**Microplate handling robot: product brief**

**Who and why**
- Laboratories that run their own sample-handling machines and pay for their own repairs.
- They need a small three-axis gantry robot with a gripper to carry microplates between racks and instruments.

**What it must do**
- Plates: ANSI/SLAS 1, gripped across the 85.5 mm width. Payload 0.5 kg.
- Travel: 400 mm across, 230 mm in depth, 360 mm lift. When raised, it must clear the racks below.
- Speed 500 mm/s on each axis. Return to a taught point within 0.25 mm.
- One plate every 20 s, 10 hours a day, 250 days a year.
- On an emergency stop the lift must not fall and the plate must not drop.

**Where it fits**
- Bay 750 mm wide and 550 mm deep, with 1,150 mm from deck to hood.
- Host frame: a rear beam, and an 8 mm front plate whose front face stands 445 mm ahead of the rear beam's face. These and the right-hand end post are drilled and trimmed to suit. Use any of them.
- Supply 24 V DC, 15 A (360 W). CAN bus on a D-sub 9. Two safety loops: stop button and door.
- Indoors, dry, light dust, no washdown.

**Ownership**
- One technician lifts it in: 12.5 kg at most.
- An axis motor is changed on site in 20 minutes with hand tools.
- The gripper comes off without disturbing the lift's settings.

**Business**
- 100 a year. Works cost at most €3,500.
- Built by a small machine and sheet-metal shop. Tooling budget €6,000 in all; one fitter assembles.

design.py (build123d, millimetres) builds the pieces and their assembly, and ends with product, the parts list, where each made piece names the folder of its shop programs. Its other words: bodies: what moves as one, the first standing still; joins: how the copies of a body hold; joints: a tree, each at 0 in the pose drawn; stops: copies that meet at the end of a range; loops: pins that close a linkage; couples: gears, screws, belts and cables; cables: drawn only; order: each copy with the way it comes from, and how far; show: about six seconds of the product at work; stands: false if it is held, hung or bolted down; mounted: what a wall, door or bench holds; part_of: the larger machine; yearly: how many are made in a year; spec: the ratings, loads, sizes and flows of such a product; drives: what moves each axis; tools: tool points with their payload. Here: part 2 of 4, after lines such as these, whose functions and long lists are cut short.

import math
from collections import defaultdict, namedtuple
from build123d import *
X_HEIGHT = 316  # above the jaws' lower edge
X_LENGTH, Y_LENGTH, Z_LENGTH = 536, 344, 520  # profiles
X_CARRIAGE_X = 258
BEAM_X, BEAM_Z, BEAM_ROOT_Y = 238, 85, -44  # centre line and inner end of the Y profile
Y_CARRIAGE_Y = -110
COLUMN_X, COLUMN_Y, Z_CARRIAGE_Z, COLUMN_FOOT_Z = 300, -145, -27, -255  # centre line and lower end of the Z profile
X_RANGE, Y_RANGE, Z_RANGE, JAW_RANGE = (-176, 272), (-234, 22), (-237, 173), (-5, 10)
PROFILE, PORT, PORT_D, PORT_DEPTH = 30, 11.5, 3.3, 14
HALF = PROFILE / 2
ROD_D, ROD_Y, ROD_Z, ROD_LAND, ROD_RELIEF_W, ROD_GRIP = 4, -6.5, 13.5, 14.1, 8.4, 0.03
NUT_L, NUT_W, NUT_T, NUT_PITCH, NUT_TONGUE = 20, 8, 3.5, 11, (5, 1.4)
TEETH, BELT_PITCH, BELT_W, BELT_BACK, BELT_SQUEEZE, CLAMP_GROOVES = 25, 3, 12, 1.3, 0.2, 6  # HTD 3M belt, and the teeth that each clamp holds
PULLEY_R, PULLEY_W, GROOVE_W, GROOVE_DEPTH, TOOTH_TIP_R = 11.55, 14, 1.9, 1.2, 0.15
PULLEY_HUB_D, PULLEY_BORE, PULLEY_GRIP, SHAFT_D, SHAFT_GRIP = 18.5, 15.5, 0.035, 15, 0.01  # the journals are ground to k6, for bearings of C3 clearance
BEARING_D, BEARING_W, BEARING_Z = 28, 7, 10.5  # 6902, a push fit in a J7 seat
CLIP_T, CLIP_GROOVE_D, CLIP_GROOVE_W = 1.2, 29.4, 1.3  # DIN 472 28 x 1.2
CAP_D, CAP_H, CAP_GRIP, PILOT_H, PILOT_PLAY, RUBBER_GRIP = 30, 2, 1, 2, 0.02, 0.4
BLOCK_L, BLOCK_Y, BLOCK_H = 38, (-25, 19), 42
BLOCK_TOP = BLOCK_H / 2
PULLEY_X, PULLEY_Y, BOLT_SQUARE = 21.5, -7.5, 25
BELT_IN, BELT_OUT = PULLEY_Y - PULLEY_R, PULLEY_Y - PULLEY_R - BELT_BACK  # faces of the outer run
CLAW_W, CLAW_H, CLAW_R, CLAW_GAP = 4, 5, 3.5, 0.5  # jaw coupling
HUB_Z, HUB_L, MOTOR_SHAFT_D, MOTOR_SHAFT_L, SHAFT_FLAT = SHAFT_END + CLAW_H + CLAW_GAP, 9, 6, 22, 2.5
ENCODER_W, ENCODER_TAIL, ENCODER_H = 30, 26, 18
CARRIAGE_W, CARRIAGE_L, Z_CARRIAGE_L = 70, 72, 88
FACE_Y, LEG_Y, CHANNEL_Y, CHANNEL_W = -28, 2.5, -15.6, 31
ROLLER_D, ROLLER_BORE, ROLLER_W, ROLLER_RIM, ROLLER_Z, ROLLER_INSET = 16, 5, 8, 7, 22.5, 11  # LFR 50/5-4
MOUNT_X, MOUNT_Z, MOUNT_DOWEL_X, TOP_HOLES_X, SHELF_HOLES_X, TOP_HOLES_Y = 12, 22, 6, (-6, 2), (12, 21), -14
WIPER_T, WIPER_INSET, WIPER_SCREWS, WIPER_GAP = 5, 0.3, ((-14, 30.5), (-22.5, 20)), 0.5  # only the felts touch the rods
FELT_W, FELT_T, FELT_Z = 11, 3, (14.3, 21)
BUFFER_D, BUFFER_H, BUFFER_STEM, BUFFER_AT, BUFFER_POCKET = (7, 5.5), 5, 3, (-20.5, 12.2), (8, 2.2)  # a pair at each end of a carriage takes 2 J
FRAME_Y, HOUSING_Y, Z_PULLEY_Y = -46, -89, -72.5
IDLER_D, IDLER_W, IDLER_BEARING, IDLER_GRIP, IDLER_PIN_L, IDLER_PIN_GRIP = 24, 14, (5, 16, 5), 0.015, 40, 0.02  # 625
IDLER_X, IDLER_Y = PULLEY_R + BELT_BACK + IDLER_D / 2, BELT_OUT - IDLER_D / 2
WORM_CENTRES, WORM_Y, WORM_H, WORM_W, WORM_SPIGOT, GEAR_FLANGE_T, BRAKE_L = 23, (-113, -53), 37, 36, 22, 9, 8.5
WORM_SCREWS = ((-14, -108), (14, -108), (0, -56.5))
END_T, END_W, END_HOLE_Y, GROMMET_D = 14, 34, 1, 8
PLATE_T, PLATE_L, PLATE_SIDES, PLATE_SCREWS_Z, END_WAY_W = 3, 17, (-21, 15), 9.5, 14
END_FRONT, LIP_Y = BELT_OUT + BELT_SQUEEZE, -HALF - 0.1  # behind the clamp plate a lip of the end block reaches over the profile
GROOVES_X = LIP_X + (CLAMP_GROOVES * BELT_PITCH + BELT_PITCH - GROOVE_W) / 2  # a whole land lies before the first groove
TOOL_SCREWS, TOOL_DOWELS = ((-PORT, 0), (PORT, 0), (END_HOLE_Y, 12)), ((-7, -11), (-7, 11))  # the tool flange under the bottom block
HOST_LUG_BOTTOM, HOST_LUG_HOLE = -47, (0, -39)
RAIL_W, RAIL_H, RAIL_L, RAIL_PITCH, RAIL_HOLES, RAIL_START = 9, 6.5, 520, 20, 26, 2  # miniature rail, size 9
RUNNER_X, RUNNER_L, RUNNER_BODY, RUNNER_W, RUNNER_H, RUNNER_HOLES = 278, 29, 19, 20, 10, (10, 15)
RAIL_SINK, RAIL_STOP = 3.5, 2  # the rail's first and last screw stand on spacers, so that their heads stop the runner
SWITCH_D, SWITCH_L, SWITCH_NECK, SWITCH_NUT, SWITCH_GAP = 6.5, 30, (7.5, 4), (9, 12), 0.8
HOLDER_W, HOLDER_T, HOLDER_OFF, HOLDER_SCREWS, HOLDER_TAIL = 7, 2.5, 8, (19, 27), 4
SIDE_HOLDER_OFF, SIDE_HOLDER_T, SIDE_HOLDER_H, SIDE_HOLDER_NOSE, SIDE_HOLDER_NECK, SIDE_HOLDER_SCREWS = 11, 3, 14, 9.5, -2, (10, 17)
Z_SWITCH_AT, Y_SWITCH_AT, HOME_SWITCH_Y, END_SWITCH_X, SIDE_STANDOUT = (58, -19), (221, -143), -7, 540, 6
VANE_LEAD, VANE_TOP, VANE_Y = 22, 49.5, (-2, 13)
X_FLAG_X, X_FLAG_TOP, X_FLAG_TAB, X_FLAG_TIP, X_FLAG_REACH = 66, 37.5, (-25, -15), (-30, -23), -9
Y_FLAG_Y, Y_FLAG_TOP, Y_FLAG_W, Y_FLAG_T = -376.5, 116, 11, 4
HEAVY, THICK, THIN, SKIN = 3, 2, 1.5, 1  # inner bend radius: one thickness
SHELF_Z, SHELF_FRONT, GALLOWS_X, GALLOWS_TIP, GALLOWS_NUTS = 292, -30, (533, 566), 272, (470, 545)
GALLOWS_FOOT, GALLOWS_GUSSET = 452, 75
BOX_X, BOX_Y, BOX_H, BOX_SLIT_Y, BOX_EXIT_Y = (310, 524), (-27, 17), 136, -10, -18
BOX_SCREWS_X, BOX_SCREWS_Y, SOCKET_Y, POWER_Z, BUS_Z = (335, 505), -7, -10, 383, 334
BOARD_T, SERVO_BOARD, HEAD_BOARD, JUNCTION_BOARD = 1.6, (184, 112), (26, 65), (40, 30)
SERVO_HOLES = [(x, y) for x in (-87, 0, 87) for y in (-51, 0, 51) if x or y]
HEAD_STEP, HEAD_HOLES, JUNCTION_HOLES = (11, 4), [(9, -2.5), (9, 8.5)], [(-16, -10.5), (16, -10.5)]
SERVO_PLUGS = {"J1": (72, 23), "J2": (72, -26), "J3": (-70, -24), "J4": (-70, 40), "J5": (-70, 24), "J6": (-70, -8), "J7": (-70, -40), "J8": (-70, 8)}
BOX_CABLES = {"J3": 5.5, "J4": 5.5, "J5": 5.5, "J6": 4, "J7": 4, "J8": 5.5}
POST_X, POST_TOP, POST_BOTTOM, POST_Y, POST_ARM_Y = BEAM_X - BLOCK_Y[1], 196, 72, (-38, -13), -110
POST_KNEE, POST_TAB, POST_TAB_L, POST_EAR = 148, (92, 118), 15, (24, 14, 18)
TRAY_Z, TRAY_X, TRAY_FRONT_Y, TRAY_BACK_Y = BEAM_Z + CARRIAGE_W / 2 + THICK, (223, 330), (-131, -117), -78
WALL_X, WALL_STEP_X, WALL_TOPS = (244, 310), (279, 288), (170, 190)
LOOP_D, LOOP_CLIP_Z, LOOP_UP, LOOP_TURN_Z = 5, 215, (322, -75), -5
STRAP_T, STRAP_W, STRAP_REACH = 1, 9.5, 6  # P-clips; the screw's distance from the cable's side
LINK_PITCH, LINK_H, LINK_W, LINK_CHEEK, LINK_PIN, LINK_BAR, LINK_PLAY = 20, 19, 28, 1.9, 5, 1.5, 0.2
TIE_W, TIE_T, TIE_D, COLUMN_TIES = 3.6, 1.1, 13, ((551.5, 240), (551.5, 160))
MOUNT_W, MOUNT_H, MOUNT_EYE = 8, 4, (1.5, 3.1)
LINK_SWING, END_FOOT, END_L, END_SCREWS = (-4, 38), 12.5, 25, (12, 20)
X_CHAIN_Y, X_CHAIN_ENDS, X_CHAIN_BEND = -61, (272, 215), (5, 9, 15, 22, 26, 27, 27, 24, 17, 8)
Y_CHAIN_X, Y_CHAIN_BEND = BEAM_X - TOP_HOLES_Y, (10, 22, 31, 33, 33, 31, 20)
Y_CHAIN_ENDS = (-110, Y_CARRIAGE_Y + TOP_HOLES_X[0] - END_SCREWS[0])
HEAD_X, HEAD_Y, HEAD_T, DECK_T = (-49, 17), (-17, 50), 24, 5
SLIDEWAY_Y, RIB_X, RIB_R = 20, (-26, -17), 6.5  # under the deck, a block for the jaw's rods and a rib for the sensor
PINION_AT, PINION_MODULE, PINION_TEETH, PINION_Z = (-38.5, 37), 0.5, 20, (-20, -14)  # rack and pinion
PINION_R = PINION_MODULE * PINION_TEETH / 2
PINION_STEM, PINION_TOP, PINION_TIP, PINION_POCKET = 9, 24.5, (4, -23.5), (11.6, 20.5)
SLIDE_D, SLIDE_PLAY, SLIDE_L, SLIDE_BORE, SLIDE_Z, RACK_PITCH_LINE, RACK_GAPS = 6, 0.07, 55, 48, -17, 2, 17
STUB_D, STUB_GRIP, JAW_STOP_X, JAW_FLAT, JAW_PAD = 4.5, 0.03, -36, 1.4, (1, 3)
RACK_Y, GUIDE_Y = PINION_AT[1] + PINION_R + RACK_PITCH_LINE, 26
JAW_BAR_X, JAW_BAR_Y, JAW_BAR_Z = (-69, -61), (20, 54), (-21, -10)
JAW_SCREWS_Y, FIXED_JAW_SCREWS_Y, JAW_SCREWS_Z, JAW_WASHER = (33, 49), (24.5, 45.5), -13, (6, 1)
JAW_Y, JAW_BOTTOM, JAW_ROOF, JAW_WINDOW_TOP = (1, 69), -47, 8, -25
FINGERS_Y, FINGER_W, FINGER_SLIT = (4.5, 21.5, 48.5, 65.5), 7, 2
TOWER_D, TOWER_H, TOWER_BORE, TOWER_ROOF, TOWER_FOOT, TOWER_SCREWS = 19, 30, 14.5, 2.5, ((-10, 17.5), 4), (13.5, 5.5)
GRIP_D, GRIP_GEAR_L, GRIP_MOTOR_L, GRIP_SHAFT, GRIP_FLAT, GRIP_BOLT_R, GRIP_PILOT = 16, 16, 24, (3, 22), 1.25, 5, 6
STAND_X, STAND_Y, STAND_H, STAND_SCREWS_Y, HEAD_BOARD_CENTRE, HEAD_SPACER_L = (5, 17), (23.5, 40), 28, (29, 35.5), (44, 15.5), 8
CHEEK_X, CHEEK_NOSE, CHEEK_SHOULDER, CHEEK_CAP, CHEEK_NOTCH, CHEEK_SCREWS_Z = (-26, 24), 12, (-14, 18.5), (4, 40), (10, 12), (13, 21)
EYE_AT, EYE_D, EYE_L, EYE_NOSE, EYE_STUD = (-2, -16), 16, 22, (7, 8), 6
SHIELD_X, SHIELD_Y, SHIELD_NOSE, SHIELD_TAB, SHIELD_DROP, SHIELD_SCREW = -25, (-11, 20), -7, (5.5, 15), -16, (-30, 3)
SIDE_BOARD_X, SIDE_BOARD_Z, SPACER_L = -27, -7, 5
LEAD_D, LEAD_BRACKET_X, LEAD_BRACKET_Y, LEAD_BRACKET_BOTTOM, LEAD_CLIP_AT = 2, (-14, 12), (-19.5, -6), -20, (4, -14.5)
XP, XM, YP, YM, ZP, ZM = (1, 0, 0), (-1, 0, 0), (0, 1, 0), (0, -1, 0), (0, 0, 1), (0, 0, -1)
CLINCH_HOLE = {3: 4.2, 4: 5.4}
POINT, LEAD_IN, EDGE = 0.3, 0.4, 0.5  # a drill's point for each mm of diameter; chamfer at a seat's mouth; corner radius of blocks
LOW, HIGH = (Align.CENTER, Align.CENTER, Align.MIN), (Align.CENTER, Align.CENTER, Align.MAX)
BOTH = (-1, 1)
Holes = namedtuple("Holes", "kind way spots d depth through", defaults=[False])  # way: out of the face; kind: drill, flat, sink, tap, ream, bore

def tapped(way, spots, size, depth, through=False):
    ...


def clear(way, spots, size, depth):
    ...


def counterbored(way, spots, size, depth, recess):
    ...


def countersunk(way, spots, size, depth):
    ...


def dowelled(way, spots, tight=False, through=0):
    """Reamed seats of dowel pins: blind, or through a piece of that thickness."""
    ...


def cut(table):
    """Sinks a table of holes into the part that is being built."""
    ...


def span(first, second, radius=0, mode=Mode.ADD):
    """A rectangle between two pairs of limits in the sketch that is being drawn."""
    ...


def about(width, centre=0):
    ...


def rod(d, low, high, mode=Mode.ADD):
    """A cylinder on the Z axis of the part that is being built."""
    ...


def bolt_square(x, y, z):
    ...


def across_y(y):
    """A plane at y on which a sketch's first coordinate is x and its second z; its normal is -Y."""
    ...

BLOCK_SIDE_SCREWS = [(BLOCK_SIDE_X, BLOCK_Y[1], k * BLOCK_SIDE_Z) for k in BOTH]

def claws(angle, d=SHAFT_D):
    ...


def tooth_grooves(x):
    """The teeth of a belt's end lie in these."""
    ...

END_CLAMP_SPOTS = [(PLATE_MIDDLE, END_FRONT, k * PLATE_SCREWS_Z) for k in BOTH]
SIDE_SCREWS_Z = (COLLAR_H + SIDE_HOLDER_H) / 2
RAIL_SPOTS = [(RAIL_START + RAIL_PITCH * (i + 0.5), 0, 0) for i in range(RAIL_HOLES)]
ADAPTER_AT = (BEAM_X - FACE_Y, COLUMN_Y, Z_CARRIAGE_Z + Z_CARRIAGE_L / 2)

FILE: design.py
# ================================================================ gripper
HEAD_BOLTS, HEAD_DOWELS = ([(x, -y, 0) for x, y in spots] for spots in (TOOL_SCREWS, TOOL_DOWELS))
TOWER_FEET = [(TOWER_SCREWS[0], k * TOWER_SCREWS[1], 0) for k in BOTH]
TOWER_SPOTS = [(PINION_AT[0] + x, PINION_AT[1] + y, 0) for x, y, _ in TOWER_FEET]
STAND_SPOTS = [(sum(STAND_X) / 2, y, 0) for y in STAND_SCREWS_Y]
FIXED_JAW_SPOTS = [(HEAD_X[1], y, JAW_SCREWS_Z) for y in FIXED_JAW_SCREWS_Y]
JAW_STOP = [(JAW_STOP_X, GUIDE_Y, -HEAD_T)]
SIDE_BOARD_SPOTS = [(SIDE_BOARD_X + x, HEAD_Y[1], SIDE_BOARD_Z) for x, _ in JUNCTION_HOLES]
HEAD_BASE_HOLES = [*clear(ZP, HEAD_BOLTS, 4, DECK_T), *dowelled(ZP, HEAD_DOWELS, True, DECK_T), Holes("flat", ZP, [(*PINION_AT, 0)], *PINION_POCKET),
                   Holes("ream", ZM, [(*PINION_AT, -HEAD_T)], PINION_TIP[0], HEAD_T - PINION_POCKET[1], True), *tapped(ZP, TOWER_SPOTS, 3, 7), *clear(ZP, STAND_SPOTS, 3, HEAD_T),
                   Holes("ream", XM, [(HEAD_X[0], y, SLIDE_Z) for y in (GUIDE_Y, RACK_Y)], SLIDE_D, SLIDE_BORE),
                   *tapped(XM, [(RIB_X[0], *EYE_AT)], 5, RIB_X[1] - RIB_X[0], True), *tapped(XP, FIXED_JAW_SPOTS, 3, 5.5), *tapped(YP, SIDE_BOARD_SPOTS, 3, 6.2),
                   *tapped(ZM, JAW_STOP, 3, HEAD_T + SLIDE_Z - 2, True), *tapped(ZP, [(*SHIELD_SCREW, 0)], 4, DECK_T, True)]


def make_gripper_base(holes=HEAD_BASE_HOLES):
    (front, back), (near, far) = HEAD_X, HEAD_Y
    with BuildPart() as base:
        with BuildSketch() as deck:
            Polygon((back, near), (back, far), (front, far), (front, SLIDEWAY_Y), (RIB_X[1], near), align=None)
        extrude(amount=-DECK_T)
        with BuildSketch() as under:
            span(HEAD_X, (SLIDEWAY_Y, far))
            span(RIB_X, HEAD_Y)
            fillet([under.vertices().sort_by_distance((x, SLIDEWAY_Y, 0))[0] for x in RIB_X], RIB_R)
            add(deck.sketch, mode=Mode.INTERSECT)
        extrude(amount=-HEAD_T)
        cut(holes)
    return base.part


CHEEK_SPOTS = [(sum(STAND_X) / 2, STAND_Y[0], z) for z in CHEEK_SCREWS_Z]
HEAD_BOARD_SPOTS = [(STAND_X[1], HEAD_BOARD_CENTRE[0] - x, HEAD_BOARD_CENTRE[1] + y) for x, y in HEAD_HOLES]
STAND_HOLES = [*tapped(ZM, STAND_SPOTS, 3, 7), *tapped(YM, CHEEK_SPOTS, 3, 5), *tapped(XP, HEAD_BOARD_SPOTS, 3, 7.5)]


def make_board_holder(holes=STAND_HOLES):
    with BuildPart() as holder:
        with BuildSketch():
            span(STAND_X, STAND_Y, EDGE)
        extrude(amount=STAND_H)
        cut(holes)
    return holder.part


JAW_BAR_T = JAW_BAR_X[1] - JAW_BAR_X[0]
JAW_BAR_HOLES = [Holes("ream", XP, [(JAW_BAR_T, y, SLIDE_Z) for y in (GUIDE_Y, RACK_Y)], STUB_D - STUB_GRIP, JAW_BAR_T, True),
                 *tapped(XP, [(JAW_BAR_T, y, JAW_SCREWS_Z) for y in JAW_SCREWS_Y], 3, JAW_BAR_T, True)]


def make_jaw_bar(holes=JAW_BAR_HOLES):
    with BuildPart() as bar:
        with BuildSketch(Plane.YZ):
            span(JAW_BAR_Y, JAW_BAR_Z, EDGE)
        extrude(amount=JAW_BAR_T)
        cut(holes)
    return bar.part


def make_slide_rod():
    """Its stub is pressed into the jaw bar; the rest slides in the base."""
    with BuildPart() as slide:
        rod(STUB_D, 0, JAW_BAR_T)
        rod(SLIDE_D - SLIDE_PLAY, JAW_BAR_T, SLIDE_L)
        ends = slide.edges().filter_by(GeomType.CIRCLE).sort_by(Axis.Z)
        chamfer([ends[0], ends[-1]], LEAD_IN)
    return slide.part


JAW_FLAT_ENDS = (JAW_STOP_X - JAW_BAR_X[0] - JAW_RANGE[1] - 1.5, JAW_STOP_X - JAW_BAR_X[0] - JAW_RANGE[0] + 1.5)


def make_jaw_rod():
    """The tip of a screw stands in its flat and ends the jaw's travel both ways"""
    with BuildPart() as guide:
        add(make_slide_rod())
        with BuildSketch(Plane.YZ):
            span((SLIDE_D / 2 - JAW_FLAT, SLIDE_D), JAW_FLAT_ENDS)
        extrude(amount=SLIDE_D, both=True, mode=Mode.SUBTRACT)
    return guide.part


TOOTH_PITCH, PRESSURE, BACKLASH = math.pi * PINION_MODULE, math.radians(20), 0.04
RACK_MIDDLE = PINION_AT[0] - JAW_BAR_X[0]
RACK_TIP, RACK_FLAT = RACK_PITCH_LINE + PINION_MODULE, (RACK_MIDDLE - 15, SLIDE_L)


def make_jaw_rack(toothed=True):
    with BuildPart() as rack:
        add(make_slide_rod())
        with BuildSketch(Plane.YZ):
            span((RACK_TIP, SLIDE_D), RACK_FLAT)
            if toothed:
                gap = [(up, TOOTH_PITCH / 4 + BACKLASH / 2 + up * math.tan(PRESSURE)) for up in (-1.25 * PINION_MODULE, 1.25 * PINION_MODULE)]
                with Locations((RACK_PITCH_LINE, RACK_MIDDLE)), GridLocations(1, TOOTH_PITCH, 1, RACK_GAPS):
                    Polygon(*[(up, -half) for up, half in gap], *gap[::-1], align=None)
        extrude(amount=SLIDE_D, both=True, mode=Mode.SUBTRACT)
    return rack.part


def pinion_section():
    base, root, tip = PINION_R * math.cos(PRESSURE), PINION_R - 1.25 * PINION_MODULE, PINION_R + PINION_MODULE
    involute = lambda angle: math.tan(angle) - angle
    half = lambda r: (TOOTH_PITCH - 2 * BACKLASH) / (4 * PINION_R) + involute(PRESSURE) - involute(math.acos(min(1, base / r)))
    flank = lambda side: [(r * math.cos(half(r)), side * r * math.sin(half(r))) for r in (root - 0.1, base, PINION_R, tip)]
    with BuildSketch() as tooth:
        with BuildLine():
            for side in BOTH:
                Line(*flank(side)[:2])
                ThreePointArc(*flank(side)[1:])
            Line(flank(-1)[0], flank(1)[0])
            ThreePointArc(flank(-1)[-1], (tip, 0), flank(1)[-1])
        make_face()
    with BuildSketch() as section:
        Circle(root)
        with PolarLocations(0, PINION_TEETH):
            add(tooth.sketch)
    return section.sketch


PINION_BORE = [Holes("ream", ZP, [(0, 0, PINION_TOP)], GRIP_SHAFT[0], 9)]
PINION_SCREW = [Holes("tap", XP, [(PINION_STEM / 2, 0, 20)], 3, PINION_STEM / 2, True)]


def make_pinion():
    with BuildPart() as pinion:
        extrude(Pos(Z=PINION_Z[0]) * pinion_section(), PINION_Z[1] - PINION_Z[0])
        rod(PINION_STEM, PINION_Z[1], PINION_TOP)
        rod(PINION_TIP[0] - SLIDE_PLAY, PINION_TIP[1], PINION_Z[0])
        cut(PINION_BORE + PINION_SCREW)
    return pinion.part


GRIP_SCREWS = [(0, k * GRIP_BOLT_R) for k in BOTH]
TOWER_HOLES = [Holes("flat", ZM, [(0, 0, 0)], TOWER_BORE, TOWER_H - TOWER_ROOF), Holes("ream", ZP, [(0, 0, TOWER_H)], GRIP_PILOT, TOWER_ROOF, True),
               *clear(ZP, [(*spot, TOWER_H) for spot in GRIP_SCREWS], 2, TOWER_ROOF), *clear(ZM, TOWER_FEET, 3, TOWER_FOOT[1]),
               Holes("drill", XP, [(TOWER_D / 2, 0, PINION_SCREW[0].spots[0][2])], 4, TOWER_D / 4, True)]


def make_motor_tower(holes=TOWER_HOLES):
    with BuildPart() as tower:
        with BuildSketch():
            span(TOWER_FOOT[0], about(TOWER_D + 1), 3)
        extrude(amount=TOWER_FOOT[1])
        rod(TOWER_D, 0, TOWER_H)
        cut(holes)
    return tower.part


# ================================================================ sheet metal
# A panel is a flat outline on the sheet's middle surface; a fourth number rounds that corner.
# A flange starts with the edge at which its bend ends.
Panel = namedtuple("Panel", "outline flanges", defaults=[()])
Sheet = namedtuple("Sheet", "t panel holes windows drilled", defaults=[(), (), ()])  # drilled: holes made after bending
Bend = namedtuple("Bend", "start end out rise")  # the parent's edge, the way out of the parent, and the way that the flange goes


def bend_radius(t):
    return 1.5 * t


def panel_face(outline):
    face = Face(Wire.make_polygon([corner[:3] for corner in outline]))
    for *corner, radius in (corner for corner in outline if len(corner) == 4):
        face = face.fillet_2d(radius, [face.vertices().sort_by_distance(corner)[0]])
    return face


def bend_between(parent, flange, t):
    a, b = (Vector(corner[:3]) for corner in flange.outline[:2])
    own, base = panel_face(flange.outline), panel_face(parent.outline)
    rise, out = base.normal_at(), own.normal_at()
    rise *= math.copysign(1, rise.dot(a - base.center()))
    edge = lambda way: [end - (rise + way) * bend_radius(t) for end in (a, b)]
    out = min((out, -out), key=lambda way: base.distance_to(sum(edge(way), Vector()) / 2 - way * 3 * t))
    return Bend(*edge(out), out, rise)


def fold(panel, t):
    extrude(panel_face(panel.outline), t / 2, both=True)
    for flange in panel.flanges:
        bend = bend_between(panel, flange, t)
        half = bend.rise * t / 2
        section = panel_face([tuple(corner) for corner in (bend.start - half, bend.end - half, bend.end + half, bend.start + half)])
        revolve(section, Axis(bend.start + bend.rise * bend_radius(t), bend.out.cross(bend.rise)), 90)
        fold(flange, t)


def make_sheet(sheet):
    with BuildPart() as folded:
        fold(sheet.panel, sheet.t)
        for window in sheet.windows:
            extrude(panel_face(window), sheet.t, both=True, mode=Mode.SUBTRACT)
        cut([*sheet.holes, *sheet.drilled])
    return folded.part


def at_x(x, *corners):
    return [(x, *corner) for corner in corners]


def at_y(y, *corners):
    return [(corner[0], y, *corner[1:]) for corner in corners]


def at_z(z, *corners):
    return [(*corner[:2], z, *corner[2:]) for corner in corners]


def clinched(way, spots, size, t):
    return [Holes("drill", way, spots, CLINCH_HOLE[size], t, True)]


def window(first, second, radius=1):
    return [(first[i], second[k], radius) for i, k in ((0, 0), (1, 0), (1, 1), (0, 1))]


GALLOWS_SCREWS = [(x + k * NUT_PITCH / 2, HALF + HEAVY, 0) for x in GALLOWS_NUTS for k in BOTH]
END_HOLDER_Z = VANE_TOP + SWITCH_GAP + SIDE_STANDOUT
END_HOLDER_SPOTS = [(END_SWITCH_X + x, HALF + HEAVY, END_HOLDER_Z + SIDE_SCREWS_Z) for x in SIDE_HOLDER_SCREWS]
BOX_FEET = [(x, BOX_SCREWS_Y) for x in BOX_SCREWS_X]
X_CHAIN_FIXED = [(X_CHAIN_ENDS[0] + s, X_CHAIN_Y) for s in END_SCREWS]


def gallows():
    """Carries the box on its shelf, and the fixed end of the X chain on a tongue."""
    r, y, z, left, right, tip = bend_radius(HEAVY), HALF + HEAVY / 2, SHELF_Z - HEAVY / 2, *GALLOWS_X, GALLOWS_TIP
    front, end, tongue = SHELF_FRONT + HEAVY / 2, right - 2 * r, X_CHAIN_ENDS[0] + END_L + 3
    lip = Panel(at_y(front, (BOX_X[0], z - r), (end, z - r), (end, z - 16, 2), (BOX_X[0], z - 16, 2)))
    shelf = Panel(at_z(z, (tip, y - r), (end, y - r), (end, front + r), (BOX_X[0], front + r), (BOX_X[0], front + r + 3), (tongue, front + r + 3, 4),
                       (tongue, X_CHAIN_Y - LINK_W / 2, 2), (tip, X_CHAIN_Y - LINK_W / 2, 2)), [lip])
    heel, over = HALF + 3, CARRIAGE_W / 2 + 3  # the rib's lower end clears the profile and the carriage
    rib = Panel(at_x(right, (y - r, heel), (y - r, z - 2 * r), (SHELF_FRONT, z - 2 * r, 2), (SHELF_FRONT, 262), (-14, 215), (0, 215, 2), (0, over + 6),
                     (LEG_Y + 1.5, over), (LEG_Y + 1.5, heel, 2)))
    plate = at_y(y, (GALLOWS_FOOT, -14, 3), (right - r - 1, -14, 3), (right - r - 1, heel), (right - r, heel), (right - r, z - 2 * r), (end, z - 2 * r), (end, z - r), (tip, z - r),
                 (tip, 271, 3), (400, 243), (left - 6, 241, 12), (left, GALLOWS_GUSSET, 12), (GALLOWS_FOOT, 14, 3))
    return Sheet(HEAVY, Panel(plate, [shelf, rib]), clear(ZP, at_z(SHELF_Z, *BOX_FEET), 4, HEAVY),
                 drilled=[*countersunk(YP, GALLOWS_SCREWS, 4, HEAVY), *tapped(YP, END_HOLDER_SPOTS, 3, HEAVY, True), *tapped(ZP, at_z(SHELF_Z, *X_CHAIN_FIXED), 3, HEAVY, True)])


BOX_TOP, BOX_LID_SPOTS = SHELF_Z + BOX_H, [(x, BOX_SCREWS_Y) for x in BOX_SCREWS_X]
SERVO_AT = (BOX_X[0] + 8 + SERVO_BOARD[0] / 2, SHELF_Z + BOX_H / 2)
SERVO_SPOTS = [(SERVO_AT[0] + x, BOX_Y[1], SERVO_AT[1] + z) for x, z in SERVO_HOLES]
POWER_SOCKET, BUS_SOCKET = (12, 18, 15), (9, 17.5, 12.5)  # shell across and high, and the screws' distance from its middle; D-sub 9 (IEC 60807-3) for the bus
POWER_WINDOW = [size + 0.6 for size in POWER_SOCKET[:2]]
BUS_WINDOW = (11.4, 19.6)  # the cut-out for a rear-mounted D-sub 9, squared off between its screws: the plug's shell enters it
SOCKET_SPOTS = [(BOX_X[1], SOCKET_Y, z + k * size[2]) for z, size in ((POWER_Z, POWER_SOCKET), (BUS_Z, BUS_SOCKET)) for k in BOTH]


def box_tray():
    """The short left wall leaves a slit for the cables."""
    r, y, front = bend_radius(SKIN), BOX_Y[1] - SKIN / 2, BOX_Y[0] + 2.5 * SKIN
    left, right, low, high = BOX_X[0] + SKIN / 2, BOX_X[1] - SKIN / 2, SHELF_Z + SKIN / 2, BOX_TOP - 1.5 * SKIN
    (x0, x1), (z0, z1) = (left + r + 1, right - r - 1), (low + r + 1, high - r - 1)
    walls = [Panel(at_x(x, (y - r, z0), (y - r, z1), (edge, z1, 1), (edge, z0, 1))) for x, edge in ((left, BOX_SLIT_Y), (right, front - SKIN))]
    walls += [Panel(at_z(z, (x0, y - r), (x1, y - r), (x1, front, 1), (x0, front, 1))) for z in (low, high)]
    back = at_y(y, (x0, z0), (x0, z0 - 1), (x1, z0 - 1), (x1, z0), (x1 + 1, z0), (x1 + 1, z1), (x1, z1), (x1, z1 + 1), (x0, z1 + 1), (x0, z1), (x0 - 1, z1), (x0 - 1, z0))
    holes = [*clinched(YP, SERVO_SPOTS, 3, SKIN), *clinched(ZM, at_z(SHELF_Z, *BOX_FEET), 4, SKIN), *clinched(ZP, at_z(BOX_TOP - SKIN, *BOX_LID_SPOTS), 3, SKIN),
             *clear(XP, SOCKET_SPOTS, 3, SKIN)]
    cutouts = [at_x(right, *window(about(across, SOCKET_Y), about(high, z))) for z, (across, high) in ((POWER_Z, POWER_WINDOW), (BUS_Z, BUS_WINDOW))]
    return Sheet(SKIN, Panel(back, walls), holes, cutouts)


def box_cover():
    r, y, z, (left, right) = bend_radius(SKIN), BOX_Y[0] + SKIN / 2, BOX_TOP - SKIN / 2, BOX_X
    roof = Panel(at_z(z, (left, y + r), (right, y + r), (right, BOX_Y[1], 1), (left, BOX_Y[1], 1)))
    return Sheet(SKIN, Panel(at_y(y, (left, SHELF_Z + SKIN, 1), (right, SHELF_Z + SKIN, 1), (right, z - r), (left, z - r)), [roof]),
                 clear(ZP, at_z(BOX_TOP, *BOX_LID_SPOTS), 3, SKIN))


POST_SCREWS = [(POST_X - HEAVY, BEAM_ROOT_Y + x, BEAM_Z + z) for x, _, z in BLOCK_SIDE_SCREWS]
X_CHAIN_MOVING = [(X_CHAIN_ENDS[1] + s, X_CHAIN_Y) for s in END_SCREWS]

Y_CHAIN_FIXED = [(Y_CHAIN_X, Y_CHAIN_ENDS[0] + s) for s in END_SCREWS]


def chain_post():
    """Stands on the inner block of Y: the X chain ends and the Y chain starts on its top; a tab keeps the home switch's cable off the beam."""
    r, x, z, (front, back), nose = bend_radius(HEAVY), POST_X - HEAVY / 2, POST_TOP - HEAVY / 2, POST_Y, POST_ARM_Y
    root, side, (width, tip, drop), (low, high) = X_CHAIN_Y + LINK_W / 2 + 2, Y_CHAIN_X + LINK_W / 2, POST_EAR, POST_TAB
    corner, under = (x + r + 1, nose + r + 1), z - r - 2  # where the relief between the two bends ends
    ear = Panel(at_y(nose, (corner[0], z - r), (x + width, z - r), (x + tip, z - drop, 1), (x + 2, z - 11, 1), (x + 2, under), (corner[0], under)))
    top = Panel(at_z(z, (x + r, corner[1]), (x + r, root), (side, root, 3), (side, nose + r + 3, 2), (x + width, nose + r + 3), (x + width, nose + r), (corner[0], nose + r), corner), [ear])
    tab = Panel(at_y(front - r, (x - r, low), (x - r, high), (x - POST_TAB_L, high, 2), (x - POST_TAB_L, low, 2)))
    plate = at_x(x, (BEAM_ROOT_Y + 1, POST_BOTTOM, 2), (back, POST_BOTTOM, 2), (back, 165), (root + 3, z - r - 3), (root, z - r - 3), (root, z - r), (corner[1], z - r), (corner[1], under),
                 (nose - HEAVY / 2, under), (nose - HEAVY / 2, z - 11, 1), (front, POST_KNEE, 8), (front, high), (front, low), (front, low - 3), (BEAM_ROOT_Y + 1, low - 3, 1))
    return Sheet(HEAVY, Panel(plate, [top, tab]), clear(XM, POST_SCREWS, 4, HEAVY), drilled=tapped(ZP, at_z(POST_TOP, *X_CHAIN_MOVING, *Y_CHAIN_FIXED), 3, HEAVY, True))


Y_CHAIN_MOVING = [(Y_CHAIN_X, Y_CHAIN_ENDS[1] + s) for s in END_SCREWS]
SHELF_SCREWS = [(Y_CHAIN_X, Y_CARRIAGE_Y + x) for x in SHELF_HOLES_X]
Y_HOLDER_SPOTS = [(Y_SWITCH_AT[0] + HOLDER_OFF, Y_SWITCH_AT[1] + s) for s in HOLDER_SCREWS]
JUNCTION_AT = (292, -100)  # it lies on the shelf, behind the chain
JUNCTION_SPOTS = [(JUNCTION_AT[0] - x, JUNCTION_AT[1] - y, TRAY_Z) for x, y in JUNCTION_HOLES]


def chain_shelf():
    """On the Y carriage: the moving end of the Y chain, the Y switch and the junction board; its wall fences the cables in."""
    r, y, z, (left, right), (start, end), (low, high) = bend_radius(THICK), TRAY_BACK_Y - THICK / 2, TRAY_Z - THICK / 2, TRAY_X, WALL_X, WALL_TOPS
    wall = Panel(at_y(y, (start, z + r), (end, z + r), (end, high, 3), (WALL_STEP_X[1], high, 3), (WALL_STEP_X[0], low, 3), (start, low, 5)))
    back, relief = LOOP_UP[1] + GROMMET_D, y - r - 2
    floor = at_z(z, (left, TRAY_FRONT_Y[0], 2), (ADAPTER_AT[0], TRAY_FRONT_Y[0], 2), (COLUMN_X + END_FRONT, TRAY_FRONT_Y[1], 2), (right, TRAY_FRONT_Y[1], 5), (right, back, 5), (end + 3, back, 2),
                 (end + 3, relief), (end, relief), (end, y - r), (start, y - r), (start, relief), (left, relief, 2))
    return Sheet(THICK, Panel(floor, [wall]), [*clear(ZP, at_z(TRAY_Z, *Y_CHAIN_MOVING, *SHELF_SCREWS), 3, THICK), *clinched(ZP, at_z(TRAY_Z, *Y_HOLDER_SPOTS) + JUNCTION_SPOTS, 3, THICK),
                                               Holes("drill", ZP, at_z(TRAY_Z, LOOP_UP), GROMMET_D, THICK, True)])


def flag_screws(t):
    return [(k * NUT_PITCH / 2, HALF + t, 0) for k in BOTH]


FLAG_FOOT = 9  # how far a flag's foot reaches below the middle of the slot; the foot is as long as its slot nut


def x_flag():
    """The home switch's target, on the back slot of X: an arm toward the idler end, whose tab reaches over the profile and the carriage."""
    r, y, z, half, (tip, root) = bend_radius(THIN), HALF + THIN / 2, X_FLAG_TOP - THIN / 2, NUT_L / 2, X_FLAG_TAB
    tab = Panel(at_z(z, (tip, y - r), (root, y - r), *[(x, X_FLAG_REACH, 1) for x in X_FLAG_TIP[::-1]]))
    top, arm = z - r - 3, z - r - 10
    plate = at_y(y, (-half, -FLAG_FOOT, 1), (half, -FLAG_FOOT, 1), (half, top, 1), (root, top), (root, z - r), (tip, z - r), (tip, arm, 1), (-half, arm, 1))
    return Sheet(THIN, Panel(plate, [tab]), clear(YP, flag_screws(THIN), 4, THIN))


def y_flag():
    """A flat L on the back slot of Y; the switch looks at its top edge."""
    half, top = NUT_L / 2, Y_FLAG_TOP - BEAM_Z
    plate = at_y(HALF + Y_FLAG_T / 2, (-half, -FLAG_FOOT, 1), (half, -FLAG_FOOT, 1), (half, FLAG_FOOT / 2, 1), (Y_FLAG_W - half, FLAG_FOOT / 2, 1), (Y_FLAG_W - half, top, 1), (-half, top, 1))
    return Sheet(Y_FLAG_T, Panel(plate), drilled=clear(YP, flag_screws(Y_FLAG_T), 4, Y_FLAG_T))


def vane():
    """On the X carriage: its roof comes under the switch at the drive end a braking distance before the travel ends"""
    r, low, high, (y, edge) = bend_radius(THIN), THIN / 2, VANE_TOP - CARRIAGE_W / 2 - THIN / 2, VANE_Y
    tail, tip = TOP_HOLES_X[0] - 6, END_SWITCH_X - X_RANGE[1] - X_CARRIAGE_X + VANE_LEAD
    roof = Panel(at_z(high, (tail, y + r), (tip, y + r), (tip, edge, 2), (tail, edge, 2)))
    riser = Panel(at_y(y, (tail, low + r), (tip, low + r), (tip, high - r), (tail, high - r)), [roof])
    base = at_z(low, (tail, TOP_HOLES_Y - 6, 2), (tip, TOP_HOLES_Y - 6, 2), (tip, y - r), (tail, y - r))
    return Sheet(THIN, Panel(base, [riser]), clear(ZP, [(x, TOP_HOLES_Y, THIN) for x in TOP_HOLES_X], 3, THIN))


HOST_LUG_SCREWS = bolt_square(PULLEY_X, PULLEY_Y, -BLOCK_TOP - HEAVY)


def mounting_lug():
    """Closes the X drive block's bore from below; its leg takes an M6 screw of the host."""
    r, z, (near, far) = bend_radius(HEAVY), -BLOCK_TOP - HEAVY / 2, BLOCK_Y
    leg = Panel(at_x(BLOCK_L + r, (near, z - r), (far, z - r), (far, HOST_LUG_BOTTOM, 3), (near, HOST_LUG_BOTTOM, 3)))
    return Sheet(HEAVY, Panel(at_z(z, (2, near, 2), (BLOCK_L, near), (BLOCK_L, far), (2, far, 2)), [leg]),
                 [Holes("drill", XP, at_x(BLOCK_L + r + HEAVY / 2, HOST_LUG_HOLE), 6.6, HEAVY, True)], drilled=clear(ZM, HOST_LUG_SCREWS, 4, HEAVY))


PLATE_SPOTS = [(0, y - PLATE_T, z) for _, y, z in END_CLAMP_SPOTS]


def clamp_plate():
    """Clamps an end of the Z belt; where it overhangs the block, it is the target of a Z switch."""
    return Sheet(PLATE_T, Panel(at_y(END_FRONT - PLATE_T / 2, *window(about(PLATE_L), PLATE_SIDES))), drilled=countersunk(YM, PLATE_SPOTS, 3, PLATE_T))


def finger_windows(x):
    """A slit splits each finger, and a window lies between each two; a rail joins their tips and carries the pad."""
    slits = [about(FINGER_SLIT, y) for y in FINGERS_Y]
    windows = [(near + FINGER_W / 2, far - FINGER_W / 2) for near, far in zip(FINGERS_Y, FINGERS_Y[1:])]
    return [at_x(x, *window(y, (JAW_BOTTOM + JAW_PAD[1], JAW_WINDOW_TOP), 0.8)) for y in slits + windows]


def moving_jaw():
    r, x, top, (near, far) = bend_radius(THICK), JAW_BAR_X[0] - THICK / 2, JAW_BAR_Z[1], JAW_Y
    roof = Panel(at_z(top + r, (x + r, near), (x + r, far), (x + JAW_ROOF, far, 3), (x + JAW_ROOF, near, 3)))
    return Sheet(THICK, Panel(at_x(x, (near, JAW_BOTTOM, 1), (far, JAW_BOTTOM, 1), (far, top), (near, top)), [roof]), windows=finger_windows(x),
                 drilled=clear(XM, [(x - THICK / 2, y, JAW_SCREWS_Z) for y in JAW_SCREWS_Y], 3, THICK))


def fixed_jaw():
    """The two jaws close on a microplate's 85.5 mm width"""
    x = HEAD_X[1] + THICK / 2
    return Sheet(THICK, Panel(at_x(x, *window(JAW_Y, (JAW_BOTTOM, JAW_SCREWS_Z + 5)))), clear(XM, FIXED_JAW_SPOTS, 3, THICK), finger_windows(x))


def side_cheek():
    """Shields the gripper's leads from the Z carriage; its cap lies over the board holder, and the cable passes through its notch."""
    r, y, (front, back), (step, reach), (width, height) = bend_radius(THICK), STAND_Y[0] - THICK / 2, CHEEK_X, CHEEK_CAP, CHEEK_NOTCH
    cap = Panel(at_z(STAND_H + r, (step, y + r), (back, y + r), (back, reach, 2), (step, reach, 2)))
    left, right = about(width, END_HOLE_Y)
    plate = at_y(y, (front, 0), (left, 0), (left, height, 4), (right, height, 4), (right, 0), (back, 0, 1), (back, STAND_H), (step, STAND_H), (step, CHEEK_SHOULDER[1], 1),
                 (*CHEEK_SHOULDER, 2), (front, CHEEK_NOSE, 2))
    return Sheet(THICK, Panel(plate, [cap]), clear(YP, CHEEK_SPOTS, 3, THICK))


def cable_shield():
    """Lies on the deck and reaches over the sensor's cable; its tab keeps that from the jaw."""
    r, x, z, (near, far), (start, end) = bend_radius(THIN), HEAD_X[0] - THIN / 2, THIN / 2, SHIELD_Y, SHIELD_TAB
    tab = Panel(at_x(x, (start, z - r), (end, z - r), (end, SHIELD_DROP, 1), (start, SHIELD_DROP, 1)))
    edge = x + r + 2
    plate = at_z(z, (x + r, start), (x + r, end), (edge, end), (edge, far, 1), (SHIELD_X, far, 1), (SHIELD_X, near, 1), (edge + 7, SHIELD_NOSE, 3), (edge, 0, 3), (edge, start))
    return Sheet(THIN, Panel(plate, [tab]), clear(ZP, at_z(THIN, SHIELD_SCREW), 4, THIN))


LEAD_CLIP_SPOT = (LEAD_CLIP_AT[0], LEAD_BRACKET_Y[0] - THIN / 2, LEAD_CLIP_AT[1])


def lead_bracket():
    """Under a screw of the tool flange; it carries the clip of the sensor's lead."""
    r, z, (left, right), (y, inner) = bend_radius(THIN), -DECK_T - THIN / 2, LEAD_BRACKET_X, LEAD_BRACKET_Y
    leg = Panel(at_y(y, (left, z - r), (right, z - r), (right, LEAD_BRACKET_BOTTOM, 1), (left, LEAD_BRACKET_BOTTOM, 1)))
    return Sheet(THIN, Panel(at_z(z, (left, y + r), (right, y + r), (right, inner, 2), (left, inner, 2)), [leg]),
                 [*clear(ZP, at_z(-DECK_T, HEAD_BOLTS[2][:2]), 4, THIN), *clinched(YM, [LEAD_CLIP_SPOT], 3, THIN)])


GALLOWS, BOX_TRAY, BOX_COVER, CHAIN_POST, CHAIN_SHELF = gallows(), box_tray(), box_cover(), chain_post(), chain_shelf()
X_FLAG, Y_FLAG, VANE, MOUNTING_LUG, CLAMP_PLATE = x_flag(), y_flag(), vane(), mounting_lug(), clamp_plate()
MOVING_JAW, FIXED_JAW, SIDE_CHEEK, CABLE_SHIELD, LEAD_BRACKET = moving_jaw(), fixed_jaw(), side_cheek(), cable_shield(), lead_bracket()


def board_corners(size, step=None):
    """step: the width and depth of a notch in the upper right corner."""
    x, y = size[0] / 2, size[1] / 2
    corner = [(x, y - step[1]), (x - step[0], y - step[1]), (x - step[0], y)] if step else [(x, y)]
    return [(-x, -y), (x, -y), *corner, (-x, y)]


def make_board(size, holes, step=None):
    with BuildPart() as board:
        with BuildSketch():
            Polygon(*board_corners(size, step), align=None)
            with Locations(*holes):
                Circle(1.6, mode=Mode.SUBTRACT)
        extrude(amount=BOARD_T)
    return board.part


# ================================================================ bought parts
SCREW_STANDARD = {"Cap": "ISO4762", "Button": "ISO7380", "Countersunk": "ISO10642", "Set": "ISO4026"}
CAP_HEAD, CAP_KEY, SMALL_KEY = {2: 3.8, 3: 5.5, 4: 7, 5: 8.5}, {2: 1.5, 3: 2.5, 4: 3, 5: 4}, {3: 2, 4: 2.5, 5: 3}


def make_screw(kind, size, length):
    top, key = {"Cap": (size, CAP_KEY), "Button": (0.55 * size, SMALL_KEY), "Countersunk": (0, SMALL_KEY), "Set": (0, {3: 1.5, 4: 2})}[kind]
    with BuildPart() as screw:
        rod(size, -length, 0)
        chamfer(screw.edges().filter_by(GeomType.CIRCLE).sort_by(Axis.Z)[0], 0.12 * size)
        if kind == "Cap":
            rod(CAP_HEAD[size], 0, top)
            chamfer(screw.edges().filter_by(GeomType.CIRCLE).sort_by(Axis.Z)[-1], 0.08 * size)
        elif kind == "Button":
            Cone(0.95 * size, 0.45 * size, top, align=LOW)
        elif kind == "Countersunk":
            Cone(size / 2, 1.12 * size, 0.62 * size, align=HIGH)
        with BuildSketch(Plane.XY.offset(top)):
            RegularPolygon(key[size] / 2, 6, major_radius=False)
        extrude(amount=-0.5 * size, mode=Mode.SUBTRACT)
    return screw.part


def make_ring(bore, outside, width):
    with BuildPart() as ring:
        rod(outside, 0, width)
        rod(bore, 0, width, Mode.SUBTRACT)
    return ring.part


def make_bearing_ring(bore, outside, width, inner):
    race = bore + 0.32 * (outside - bore)
    return make_ring(bore, race, width) if inner else make_ring(race + 0.1, outside, width)


def make_pin(d, length):
    with BuildPart() as pin:
        rod(d, 0, length)
        chamfer(pin.edges().filter_by(GeomType.CIRCLE), 0.1 * d)
    return pin.part


def make_clinch_nut(size):
    with BuildPart() as nut:
        rod({3: 6.3, 4: 7.9}[size], 0, size / 2)
        rod(CLINCH_HOLE[size], -0.9, 0)
        rod(size, -0.9, size / 2, Mode.SUBTRACT)
    return nut.part


def make_circlip():
    with BuildPart() as clip:
        with BuildSketch():
            Circle(CLIP_GROOVE_D / 2)
            with Locations((0.5, 0)):
                Circle(CLIP_GROOVE_D / 2 - 2.4, mode=Mode.SUBTRACT)
            span((0, CLIP_GROOVE_D), about(7), mode=Mode.SUBTRACT)
        extrude(amount=CLIP_T)
    return clip.part


def make_bearing_cap():
    with BuildPart() as cap:
        rod(CAP_D, 0, CAP_H)
        chamfer(cap.edges().filter_by(GeomType.CIRCLE).sort_by(Axis.Z)[-1], 1.2)
        rod(BEARING_D + CAP_GRIP, -PILOT_H, 0)
        rod(BEARING_D - 4, -PILOT_H, 0, Mode.SUBTRACT)
    return cap.part


def make_roller_rim():
    with BuildPart() as rim:
        rod(ROLLER_D, *about(ROLLER_RIM, ROLLER_W / 2))
        rod(8.1, 0, ROLLER_W, Mode.SUBTRACT)
        with Locations((0, 0, ROLLER_W / 2)):
            Torus(ROLLER_Z - ROD_Z + 0.05, ROD_D / 2 + 0.05, mode=Mode.SUBTRACT)
    return rim.part


def make_felt():
    with BuildPart() as felt:
        with BuildSketch(Plane.YZ):
            span(about(FELT_W, ROD_Y), (FELT_Z[0] - 2, FELT_Z[1]), 1.7)
            span(about(FELT_W, ROD_Y), (0, HALF + 0.1), mode=Mode.SUBTRACT)
            with Locations((ROD_Y, ROD_Z)):
                Circle((ROD_D - RUBBER_GRIP) / 2, mode=Mode.SUBTRACT)
        extrude(amount=FELT_T)
    return felt.part


def make_buffer():
    with BuildPart() as buffer:
        Cone(BUFFER_D[0] / 2, BUFFER_D[1] / 2, BUFFER_H, align=LOW)
        rod(BUFFER_STEM + RUBBER_GRIP, BUFFER_POCKET[1] - WIPER_T + 0.3, 0)
    return buffer.part


def make_slot_nut():
    with BuildPart() as nut:
        Box(NUT_L, NUT_W, NUT_T, align=HIGH)
        Box(NUT_L, *NUT_TONGUE, align=LOW)
        with GridLocations(NUT_PITCH, 1, 2, 1):
            Hole(2)
    return nut.part


def make_belt(centres):
    """The belt's back as one loop, without its teeth and the gap between the anchors"""
    with BuildPart() as belt:
        with BuildSketch():
            SlotCenterToCenter(centres, 2 * (PULLEY_R + BELT_BACK))
            SlotCenterToCenter(centres, 2 * PULLEY_R, mode=Mode.SUBTRACT)
        extrude(amount=BELT_W / 2, both=True)
    return belt.part


def make_z_belt_run():
    """What lies along the Z profile, toothed at its clamped ends; the loop that travels with the housing is drawn apart from it"""
    with BuildPart() as run:
        with BuildSketch():
            span((-END_T, Z_LENGTH + END_T), (BELT_OUT, BELT_IN))
        extrude(amount=BELT_W / 2, both=True)
        for x in (-GROOVES_X, Z_LENGTH + GROOVES_X):
            extrude(tooth_grooves(x), -GROOVE_DEPTH)
        with Locations((Z_LENGTH / 2, 0)):
            Box(Z_LENGTH + 2 * END_T, 2 * PROFILE, BELT_W, mode=Mode.INTERSECT)
    return run.part


def make_z_belt_loop():
    with BuildPart() as loop:
        with BuildSketch():
            for k in BOTH:
                with Locations((k * IDLER_X, IDLER_Y)):
                    Circle(IDLER_D / 2 + BELT_BACK)
                    Circle(IDLER_D / 2, mode=Mode.SUBTRACT)
            span(about(2 * IDLER_X), (IDLER_Y, BELT_OUT - 0.1), mode=Mode.INTERSECT)
            with Locations((0, Z_PULLEY_Y)):
                Circle(PULLEY_R + BELT_BACK)
                Circle(PULLEY_R, mode=Mode.SUBTRACT)
            span(about(2 * IDLER_X), (Z_PULLEY_Y, IDLER_Y), mode=Mode.SUBTRACT)
            for k in BOTH:
                span((k * PULLEY_R, k * (PULLEY_R + BELT_BACK)), (Z_PULLEY_Y, IDLER_Y))
        extrude(amount=BELT_W / 2, both=True)
    return loop.part


def make_spider():
    """Its legs and the claws that they lie between are drawn with straight flanks"""
    with BuildPart() as spider:
        rod(SHAFT_D - 0.4, 0, CLAW_H + CLAW_GAP)
        for angle in (0, 90):
            extrude(claws(angle), CLAW_H + CLAW_GAP, mode=Mode.SUBTRACT)
    return spider.part


def make_can(d, length):
    """A motor's or brake's round case."""
    with BuildPart() as can:
        rod(d, 0, length)
        chamfer(can.edges().filter_by(GeomType.CIRCLE), EDGE)
    return can.part


def make_gearhead(d, length, spigot, shaft, screws, size):
    with BuildPart() as gearhead:
        add(make_can(d, length))
        rod(spigot - PILOT_PLAY, -PILOT_H, 0)
        rod(shaft + 0.06, -PILOT_H, 8, Mode.SUBTRACT)
        with Locations(*screws):
            rod(size, 0, 5.5, Mode.SUBTRACT)
    return gearhead.part


def make_output_shaft(d, length, flat):
    with BuildPart() as shaft:
        add(make_pin(d, length))
        with Locations((flat, 0, 0)):
            Box(d, d, 9.5, align=(Align.MIN, Align.CENTER, Align.MIN), mode=Mode.SUBTRACT)
    return shaft.part


def make_encoder():
    half = ENCODER_W / 2
    with BuildPart() as encoder:
        with BuildSketch():
            Polygon((half, -7), (half, 7), (7, half), (-14, half), (-ENCODER_TAIL, 10), (-ENCODER_TAIL, -10), (-14, -half), (7, -half), align=None)
        extrude(amount=ENCODER_H)
        chamfer(encoder.edges().group_by(Axis.Z)[-1], 1)
        with Locations((-ENCODER_TAIL, 0, 5)):
            Box(10, 14, 5)
    return encoder.part


def make_worm_case():
    with BuildPart() as case:
        with BuildSketch():
            span(about(WORM_H), WORM_Y, 1)
        extrude(amount=WORM_W)
        with Locations((0, Z_PULLEY_Y, 0)):
            rod(WORM_SPIGOT - PILOT_PLAY, -PILOT_H, 0)
            rod(18, -PILOT_H, 6, Mode.SUBTRACT)
            rod(MOTOR_SHAFT_D + 0.06, 0, 17, Mode.SUBTRACT)
        cut(counterbored(ZP, [(*spot, WORM_W) for spot in WORM_SCREWS], 3, WORM_W, 2))
    return case.part


def rail_section(play=0.0):
    with BuildSketch() as section:
        span(about(RAIL_W + 2 * play), (0, RAIL_H + play))
        with Locations(*[(k * (RAIL_W / 2 + 0.2), 4.3) for k in BOTH]):
            Circle(1 - play, mode=Mode.SUBTRACT)
    return Plane.YZ * section.sketch


def make_rail():
    with BuildPart() as rail:
        extrude(Pos(RAIL_START) * rail_section(), RAIL_L)
        cut(counterbored(ZP, [(x, 0, RAIL_H) for x, _, _ in RAIL_SPOTS], 3, RAIL_H, RAIL_SINK))
    return rail.part


def make_runner():
    with BuildPart() as runner:
        with Locations((0, 0, 2)):
            Box(RUNNER_L, RUNNER_W - 0.4, RUNNER_H - 2.4, align=LOW)
            Box(RUNNER_BODY, RUNNER_W, RUNNER_H - 2, align=LOW)
        extrude(rail_section(0.04), RUNNER_L, both=True, mode=Mode.SUBTRACT)
        with Locations((0, 0, RUNNER_H)), GridLocations(*RUNNER_HOLES, 2, 2):
            Hole(1.5, 3.4)
    return runner.part


def make_switch():
    with BuildPart() as switch:
        rod(SWITCH_D, 0, SWITCH_L)
        rod(SWITCH_NECK[0], SWITCH_L, SWITCH_L + SWITCH_NECK[1])
        rod(SWITCH_NUT[0], SWITCH_L + SWITCH_NECK[1], SWITCH_L + SWITCH_NUT[1])
    return switch.part


ELBOW_D, ELBOW_H, ELBOW_REACH = 11, 12, 19


def make_switch_plug():
    with BuildPart() as plug:
        rod(ELBOW_D, 0, ELBOW_H)
        fillet(plug.edges().filter_by(GeomType.CIRCLE).sort_by(Axis.Z)[-1], 3)
        with Locations(Plane((0, 0, ELBOW_H / 2), z_dir=XP)):
            Cone(4.5, 3, ELBOW_REACH, align=LOW)
    return plug.part


def make_part_sensor():
    with BuildPart() as sensor:
        add(make_can(EYE_D, EYE_L))
        rod(5, -EYE_STUD, 0)
        with Locations((0, 0, EYE_L)):
            Cone(EYE_D / 2 - 1.5, EYE_NOSE[0] / 2, EYE_NOSE[1], align=LOW)
    return sensor.part


def make_pad(length, width, thickness):
    with BuildPart() as pad:
        Box(length, width, thickness, align=LOW)
    return pad.part


def make_square_washer():
    with BuildPart() as washer:
        Box(JAW_WASHER[0], *JAW_WASHER, align=LOW)
        Hole(1.6)
    return washer.part


def make_p_clip(d, size):
    """Its screw stands at the origin, and the cable runs along Y at its side."""
    centre = STRAP_REACH + d / 2, STRAP_T + d / 2
    with BuildPart() as clip:
        with BuildSketch(Plane.XZ):
            span((-STRAP_W / 2, centre[0]), (0, 2 * STRAP_T))
            with Locations(centre):
                Circle(d / 2 + STRAP_T)
                Circle(d / 2, mode=Mode.SUBTRACT)
        extrude(amount=STRAP_W / 2, both=True)
        cut(clear(ZM, [(0, 0, 0)], size, 2 * STRAP_T))
    return clip.part


def make_socket(size):
    """Stands behind the wall, whose outer face is z = 0."""
    across, high, screws = size
    with BuildPart() as socket:
        with Locations((0, 0, -SKIN)):
            Box(2 * screws + 7, across + 3, 4, align=HIGH)
        with BuildSketch():
            RectangleRounded(high, across, 1)
        extrude(amount=-12)
        with GridLocations(2 * screws, 1, 2, 1):
            Hole(1.5)
    return socket.part


def make_power_plug():
    with BuildPart() as plug:
        with BuildSketch():
            RectangleRounded(19, 16, 1.5)
        extrude(amount=34)
        with Locations((0, 0, 34)):
            Cone(4.5, 2, 14, align=LOW)
            for k in range(4):  # ribs of the bend relief
                rod(11 - k, 1 + 3 * k, 2.8 + 3 * k)
        with Locations(*[Plane((x, k * 8, z), z_dir=(0, k, 0)) for k in BOTH for x, z in ((-6.5, 16), (6.5, 20))]):  # the screws of the shell
            rod(2.5, -1, 0, Mode.SUBTRACT)
    return plug.part


def make_bus_plug():
    with BuildPart() as plug:
        with BuildSketch(Plane.XZ):
            Polygon((-17, 0), (17, 0), (17, 24), (7, 38), (-13, 38), (-17, 31), align=None)
        extrude(amount=7.5, both=True)
        with Locations(Plane((9, 0, 29), z_dir=(0.8, 0, 0.6))):
            Cone(4.5, 3.8, 18, align=LOW)
            rod(6, 18, 24)
        with Locations(*[Plane((-12, k * 7.5, 32), z_dir=(0, k, 0)) for k in BOTH]):  # the screw of the hood
            rod(4, -1, 0, Mode.SUBTRACT)
        with GridLocations(2 * BUS_SOCKET[2], 1, 2, 1):
            rod(6.2, 0, 2, Mode.SUBTRACT)
    return plug.part


def make_grommet(length):
    with BuildPart() as grommet:
        rod(GROMMET_D + 3, 0, 1.5)
        rod(GROMMET_D + RUBBER_GRIP, -length, 0)
        rod(LOOP_D, -length, 1.5, Mode.SUBTRACT)
    return grommet.part


def make_grommet_strip():
    """Closes the box's slit and grips the cables."""
    with BuildPart() as strip:
        with BuildSketch(Plane.YZ.offset(BOX_X[0] + SKIN)):
            span((BOX_Y[0] + SKIN, BOX_SLIT_Y + 6), (SHELF_Z + 4, BOX_TOP - 5))
            for plug, d in BOX_CABLES.items():
                with Locations((BOX_EXIT_Y, SERVO_AT[1] + SERVO_PLUGS[plug][1])):
                    Circle(d / 2, mode=Mode.SUBTRACT)
        extrude(amount=4)
    return strip.part


def make_tie_mount():
    with BuildPart() as mount:
        with BuildSketch():
            RectangleRounded(19, 19, 1.5)
        extrude(amount=MOUNT_EYE[0])
        Box(MOUNT_W, MOUNT_W, MOUNT_H, align=LOW)
        with BuildSketch(Plane.YZ):
            span(about(TIE_W + 0.4), MOUNT_EYE)
        extrude(amount=MOUNT_W, both=True, mode=Mode.SUBTRACT)
    return mount.part


def make_mount_tie(d, gap):
    """A cable tie drawn through the eye of a mount and round the bundle that lies over it."""
    top = MOUNT_H + gap + d
    with BuildSketch() as inside:
        span(about(MOUNT_W + 0.2), (MOUNT_EYE[1], MOUNT_H + 0.1))
        with Locations((0, top - d / 2)):
            Circle(d / 2)
        make_hull()
    with BuildPart() as tie:
        with BuildSketch(Plane.XZ):
            offset(inside.sketch, TIE_T)
            span(about(5), (top - d / 2, top + 4.5))
            add(inside.sketch, mode=Mode.SUBTRACT)
        extrude(amount=TIE_W / 2, both=True)
    return tie.part


def make_cable_tie(across, high, radius):
    with BuildPart() as tie:
        with BuildSketch():
            RectangleRounded(across + 2 * TIE_T, high + 2 * TIE_T, radius + TIE_T)
            span(about(5), (high / 2, high / 2 + 4.5))
            RectangleRounded(across, high, radius, mode=Mode.SUBTRACT)
        extrude(amount=TIE_W / 2, both=True)
    return tie.part


LINK_OUTER, LINK_INNER = LINK_W / 2 - LINK_CHEEK, LINK_W / 2 - 2 * LINK_CHEEK - LINK_PLAY  # inner faces of the two pairs of cheeks
LINK_R = LINK_H / 2


def cheeks(sketch, inside, outside):
    for k in BOTH:
        extrude(across_y(k * inside) * sketch, outside - inside, dir=(0, k, 0))


def link_pins():
    with Locations(*[Plane((0, k * LINK_INNER, 0), z_dir=(0, k, 0)) for k in BOTH]):
        rod(LINK_PIN, 0, LINK_OUTER - LINK_INNER)


def make_chain_link():
    """From its pins at the origin to its eyes one pitch along X; the lid is on the outside of the bend, toward +Z."""
    with BuildSketch() as side:
        Polygon((0, -LINK_R), (13.2, -LINK_R), (13.2, 0), (16.5, 0), (16.5, LINK_R), (0, LINK_R), align=None)
        with Locations((LINK_PITCH, 0)):
            Circle(LINK_R + LINK_PLAY, mode=Mode.SUBTRACT)
    with BuildSketch() as outer:
        add(side.sketch)
        Circle(LINK_R)
    with BuildSketch() as web:
        add(side.sketch)
        span((0, 4), about(LINK_H), mode=Mode.SUBTRACT)
        Circle(LINK_R + LINK_PLAY, mode=Mode.SUBTRACT)
    with BuildSketch() as inner:
        span((LINK_PITCH / 2, LINK_PITCH), about(LINK_H - 6))
        with Locations((LINK_PITCH, 0)):
            Circle(LINK_R - 2)
            Circle(LINK_PIN / 2 + 0.05, mode=Mode.SUBTRACT)
    with BuildPart() as link:
        cheeks(outer.sketch, LINK_OUTER, LINK_W / 2)
        cheeks(web.sketch, LINK_INNER - LINK_PLAY, LINK_OUTER)
        cheeks(inner.sketch, LINK_INNER, LINK_OUTER - LINK_PLAY)
        link_pins()
        with BuildSketch(Plane.XY.offset(-LINK_R)):
            span((4, 13.2), about(2 * LINK_INNER))
        extrude(amount=LINK_BAR)
        with BuildSketch(Plane.XY.offset(LINK_R)):
            span((1, LINK_PITCH - 1), about(2 * LINK_OUTER - 2 * LINK_PLAY))
            span((5, 16), about(14), mode=Mode.SUBTRACT)
            span((5, 13), about(10))
        extrude(amount=-LINK_BAR)
    return link.part

def make_chain_end(eyes):
    """Its pivot is the origin, and its foot reaches along X."""
    with BuildSketch() as back:
        Polygon((LINK_R + 0.5, -END_FOOT), (END_L, -END_FOOT), (END_L, -7), (LINK_R + 0.5, -2), align=None)
    with BuildSketch() as nose:
        radius = LINK_R - 2 if eyes else LINK_R
        Circle(radius)
        span((0, LINK_R + 1), (-radius, -2.5))
        if eyes:
            Circle(LINK_PIN / 2 + 0.05, mode=Mode.SUBTRACT)
    with BuildPart() as end:
        cheeks(back.sketch, LINK_INNER, LINK_W / 2)
        if eyes:
            cheeks(nose.sketch, LINK_INNER, LINK_OUTER - LINK_PLAY)
        else:
            cheeks(nose.sketch, LINK_OUTER, LINK_W / 2)
            link_pins()
        with BuildSketch(Plane.XY.offset(-END_FOOT)):
            span((8, END_L), about(LINK_W))
        extrude(amount=2.5)
        cut(clear(ZM, [(x, 0, -END_FOOT) for x in END_SCREWS], 3, 2.5))
    return end.part


# ================================================================ where everything goes, in the order of assembly
PLACES, BODIES, JOINS, JOINTS, STOPS, COUPLES, LOOPS, DRIVES = defaultdict(list), defaultdict(list, frame=[]), [], [], [], [], [], []
RIDING = defaultdict(dict)
HERE, FLIP = Pos(), Rot(0, 180, 0)
ROOT = Pos(0, 0, X_HEIGHT)
X_UNIT = ROOT * Pos(BLOCK_L, 0, 0)
Y_UNIT = ROOT * Pos(BEAM_X, BEAM_ROOT_Y - Y_LENGTH, BEAM_Z) * Rot(0, 0, 90)
Z_UNIT = ROOT * Location(Plane((COLUMN_X, COLUMN_Y, COLUMN_FOOT_Z), x_dir=ZP, z_dir=YP))
X_CARRIAGE = X_UNIT * Pos(X_CARRIAGE_X - BLOCK_L)
Y_CARRIAGE = Y_UNIT * Pos(Y_CARRIAGE_Y - BEAM_ROOT_Y + Y_LENGTH)
Z_CARRIAGE = Z_UNIT * Pos(Z_CARRIAGE_Z - COLUMN_FOOT_Z)
HEAD = ROOT * Pos(COLUMN_X, COLUMN_Y, COLUMN_FOOT_Z - END_T)


def point(frame, spot=(0, 0, 0)):
    return [round(v, 4) for v in (frame * Pos(spot)).position]


def heading(frame, way):
    return [round(v, 6) for v in (frame * Pos(way)).position - frame.position]


def facing(spot, way, x_dir=None):
    return Location(Plane(spot, x_dir=x_dir, z_dir=way))


def place(piece, body, frame, *spots):
    """Copies of a piece on a body; gives their names."""
    names = []
    for spot in spots or [HERE]:
        PLACES[piece].append(frame * spot)
        names.append(f"{piece}-{len(PLACES[piece])}")
    BODIES[body] += names
    return names
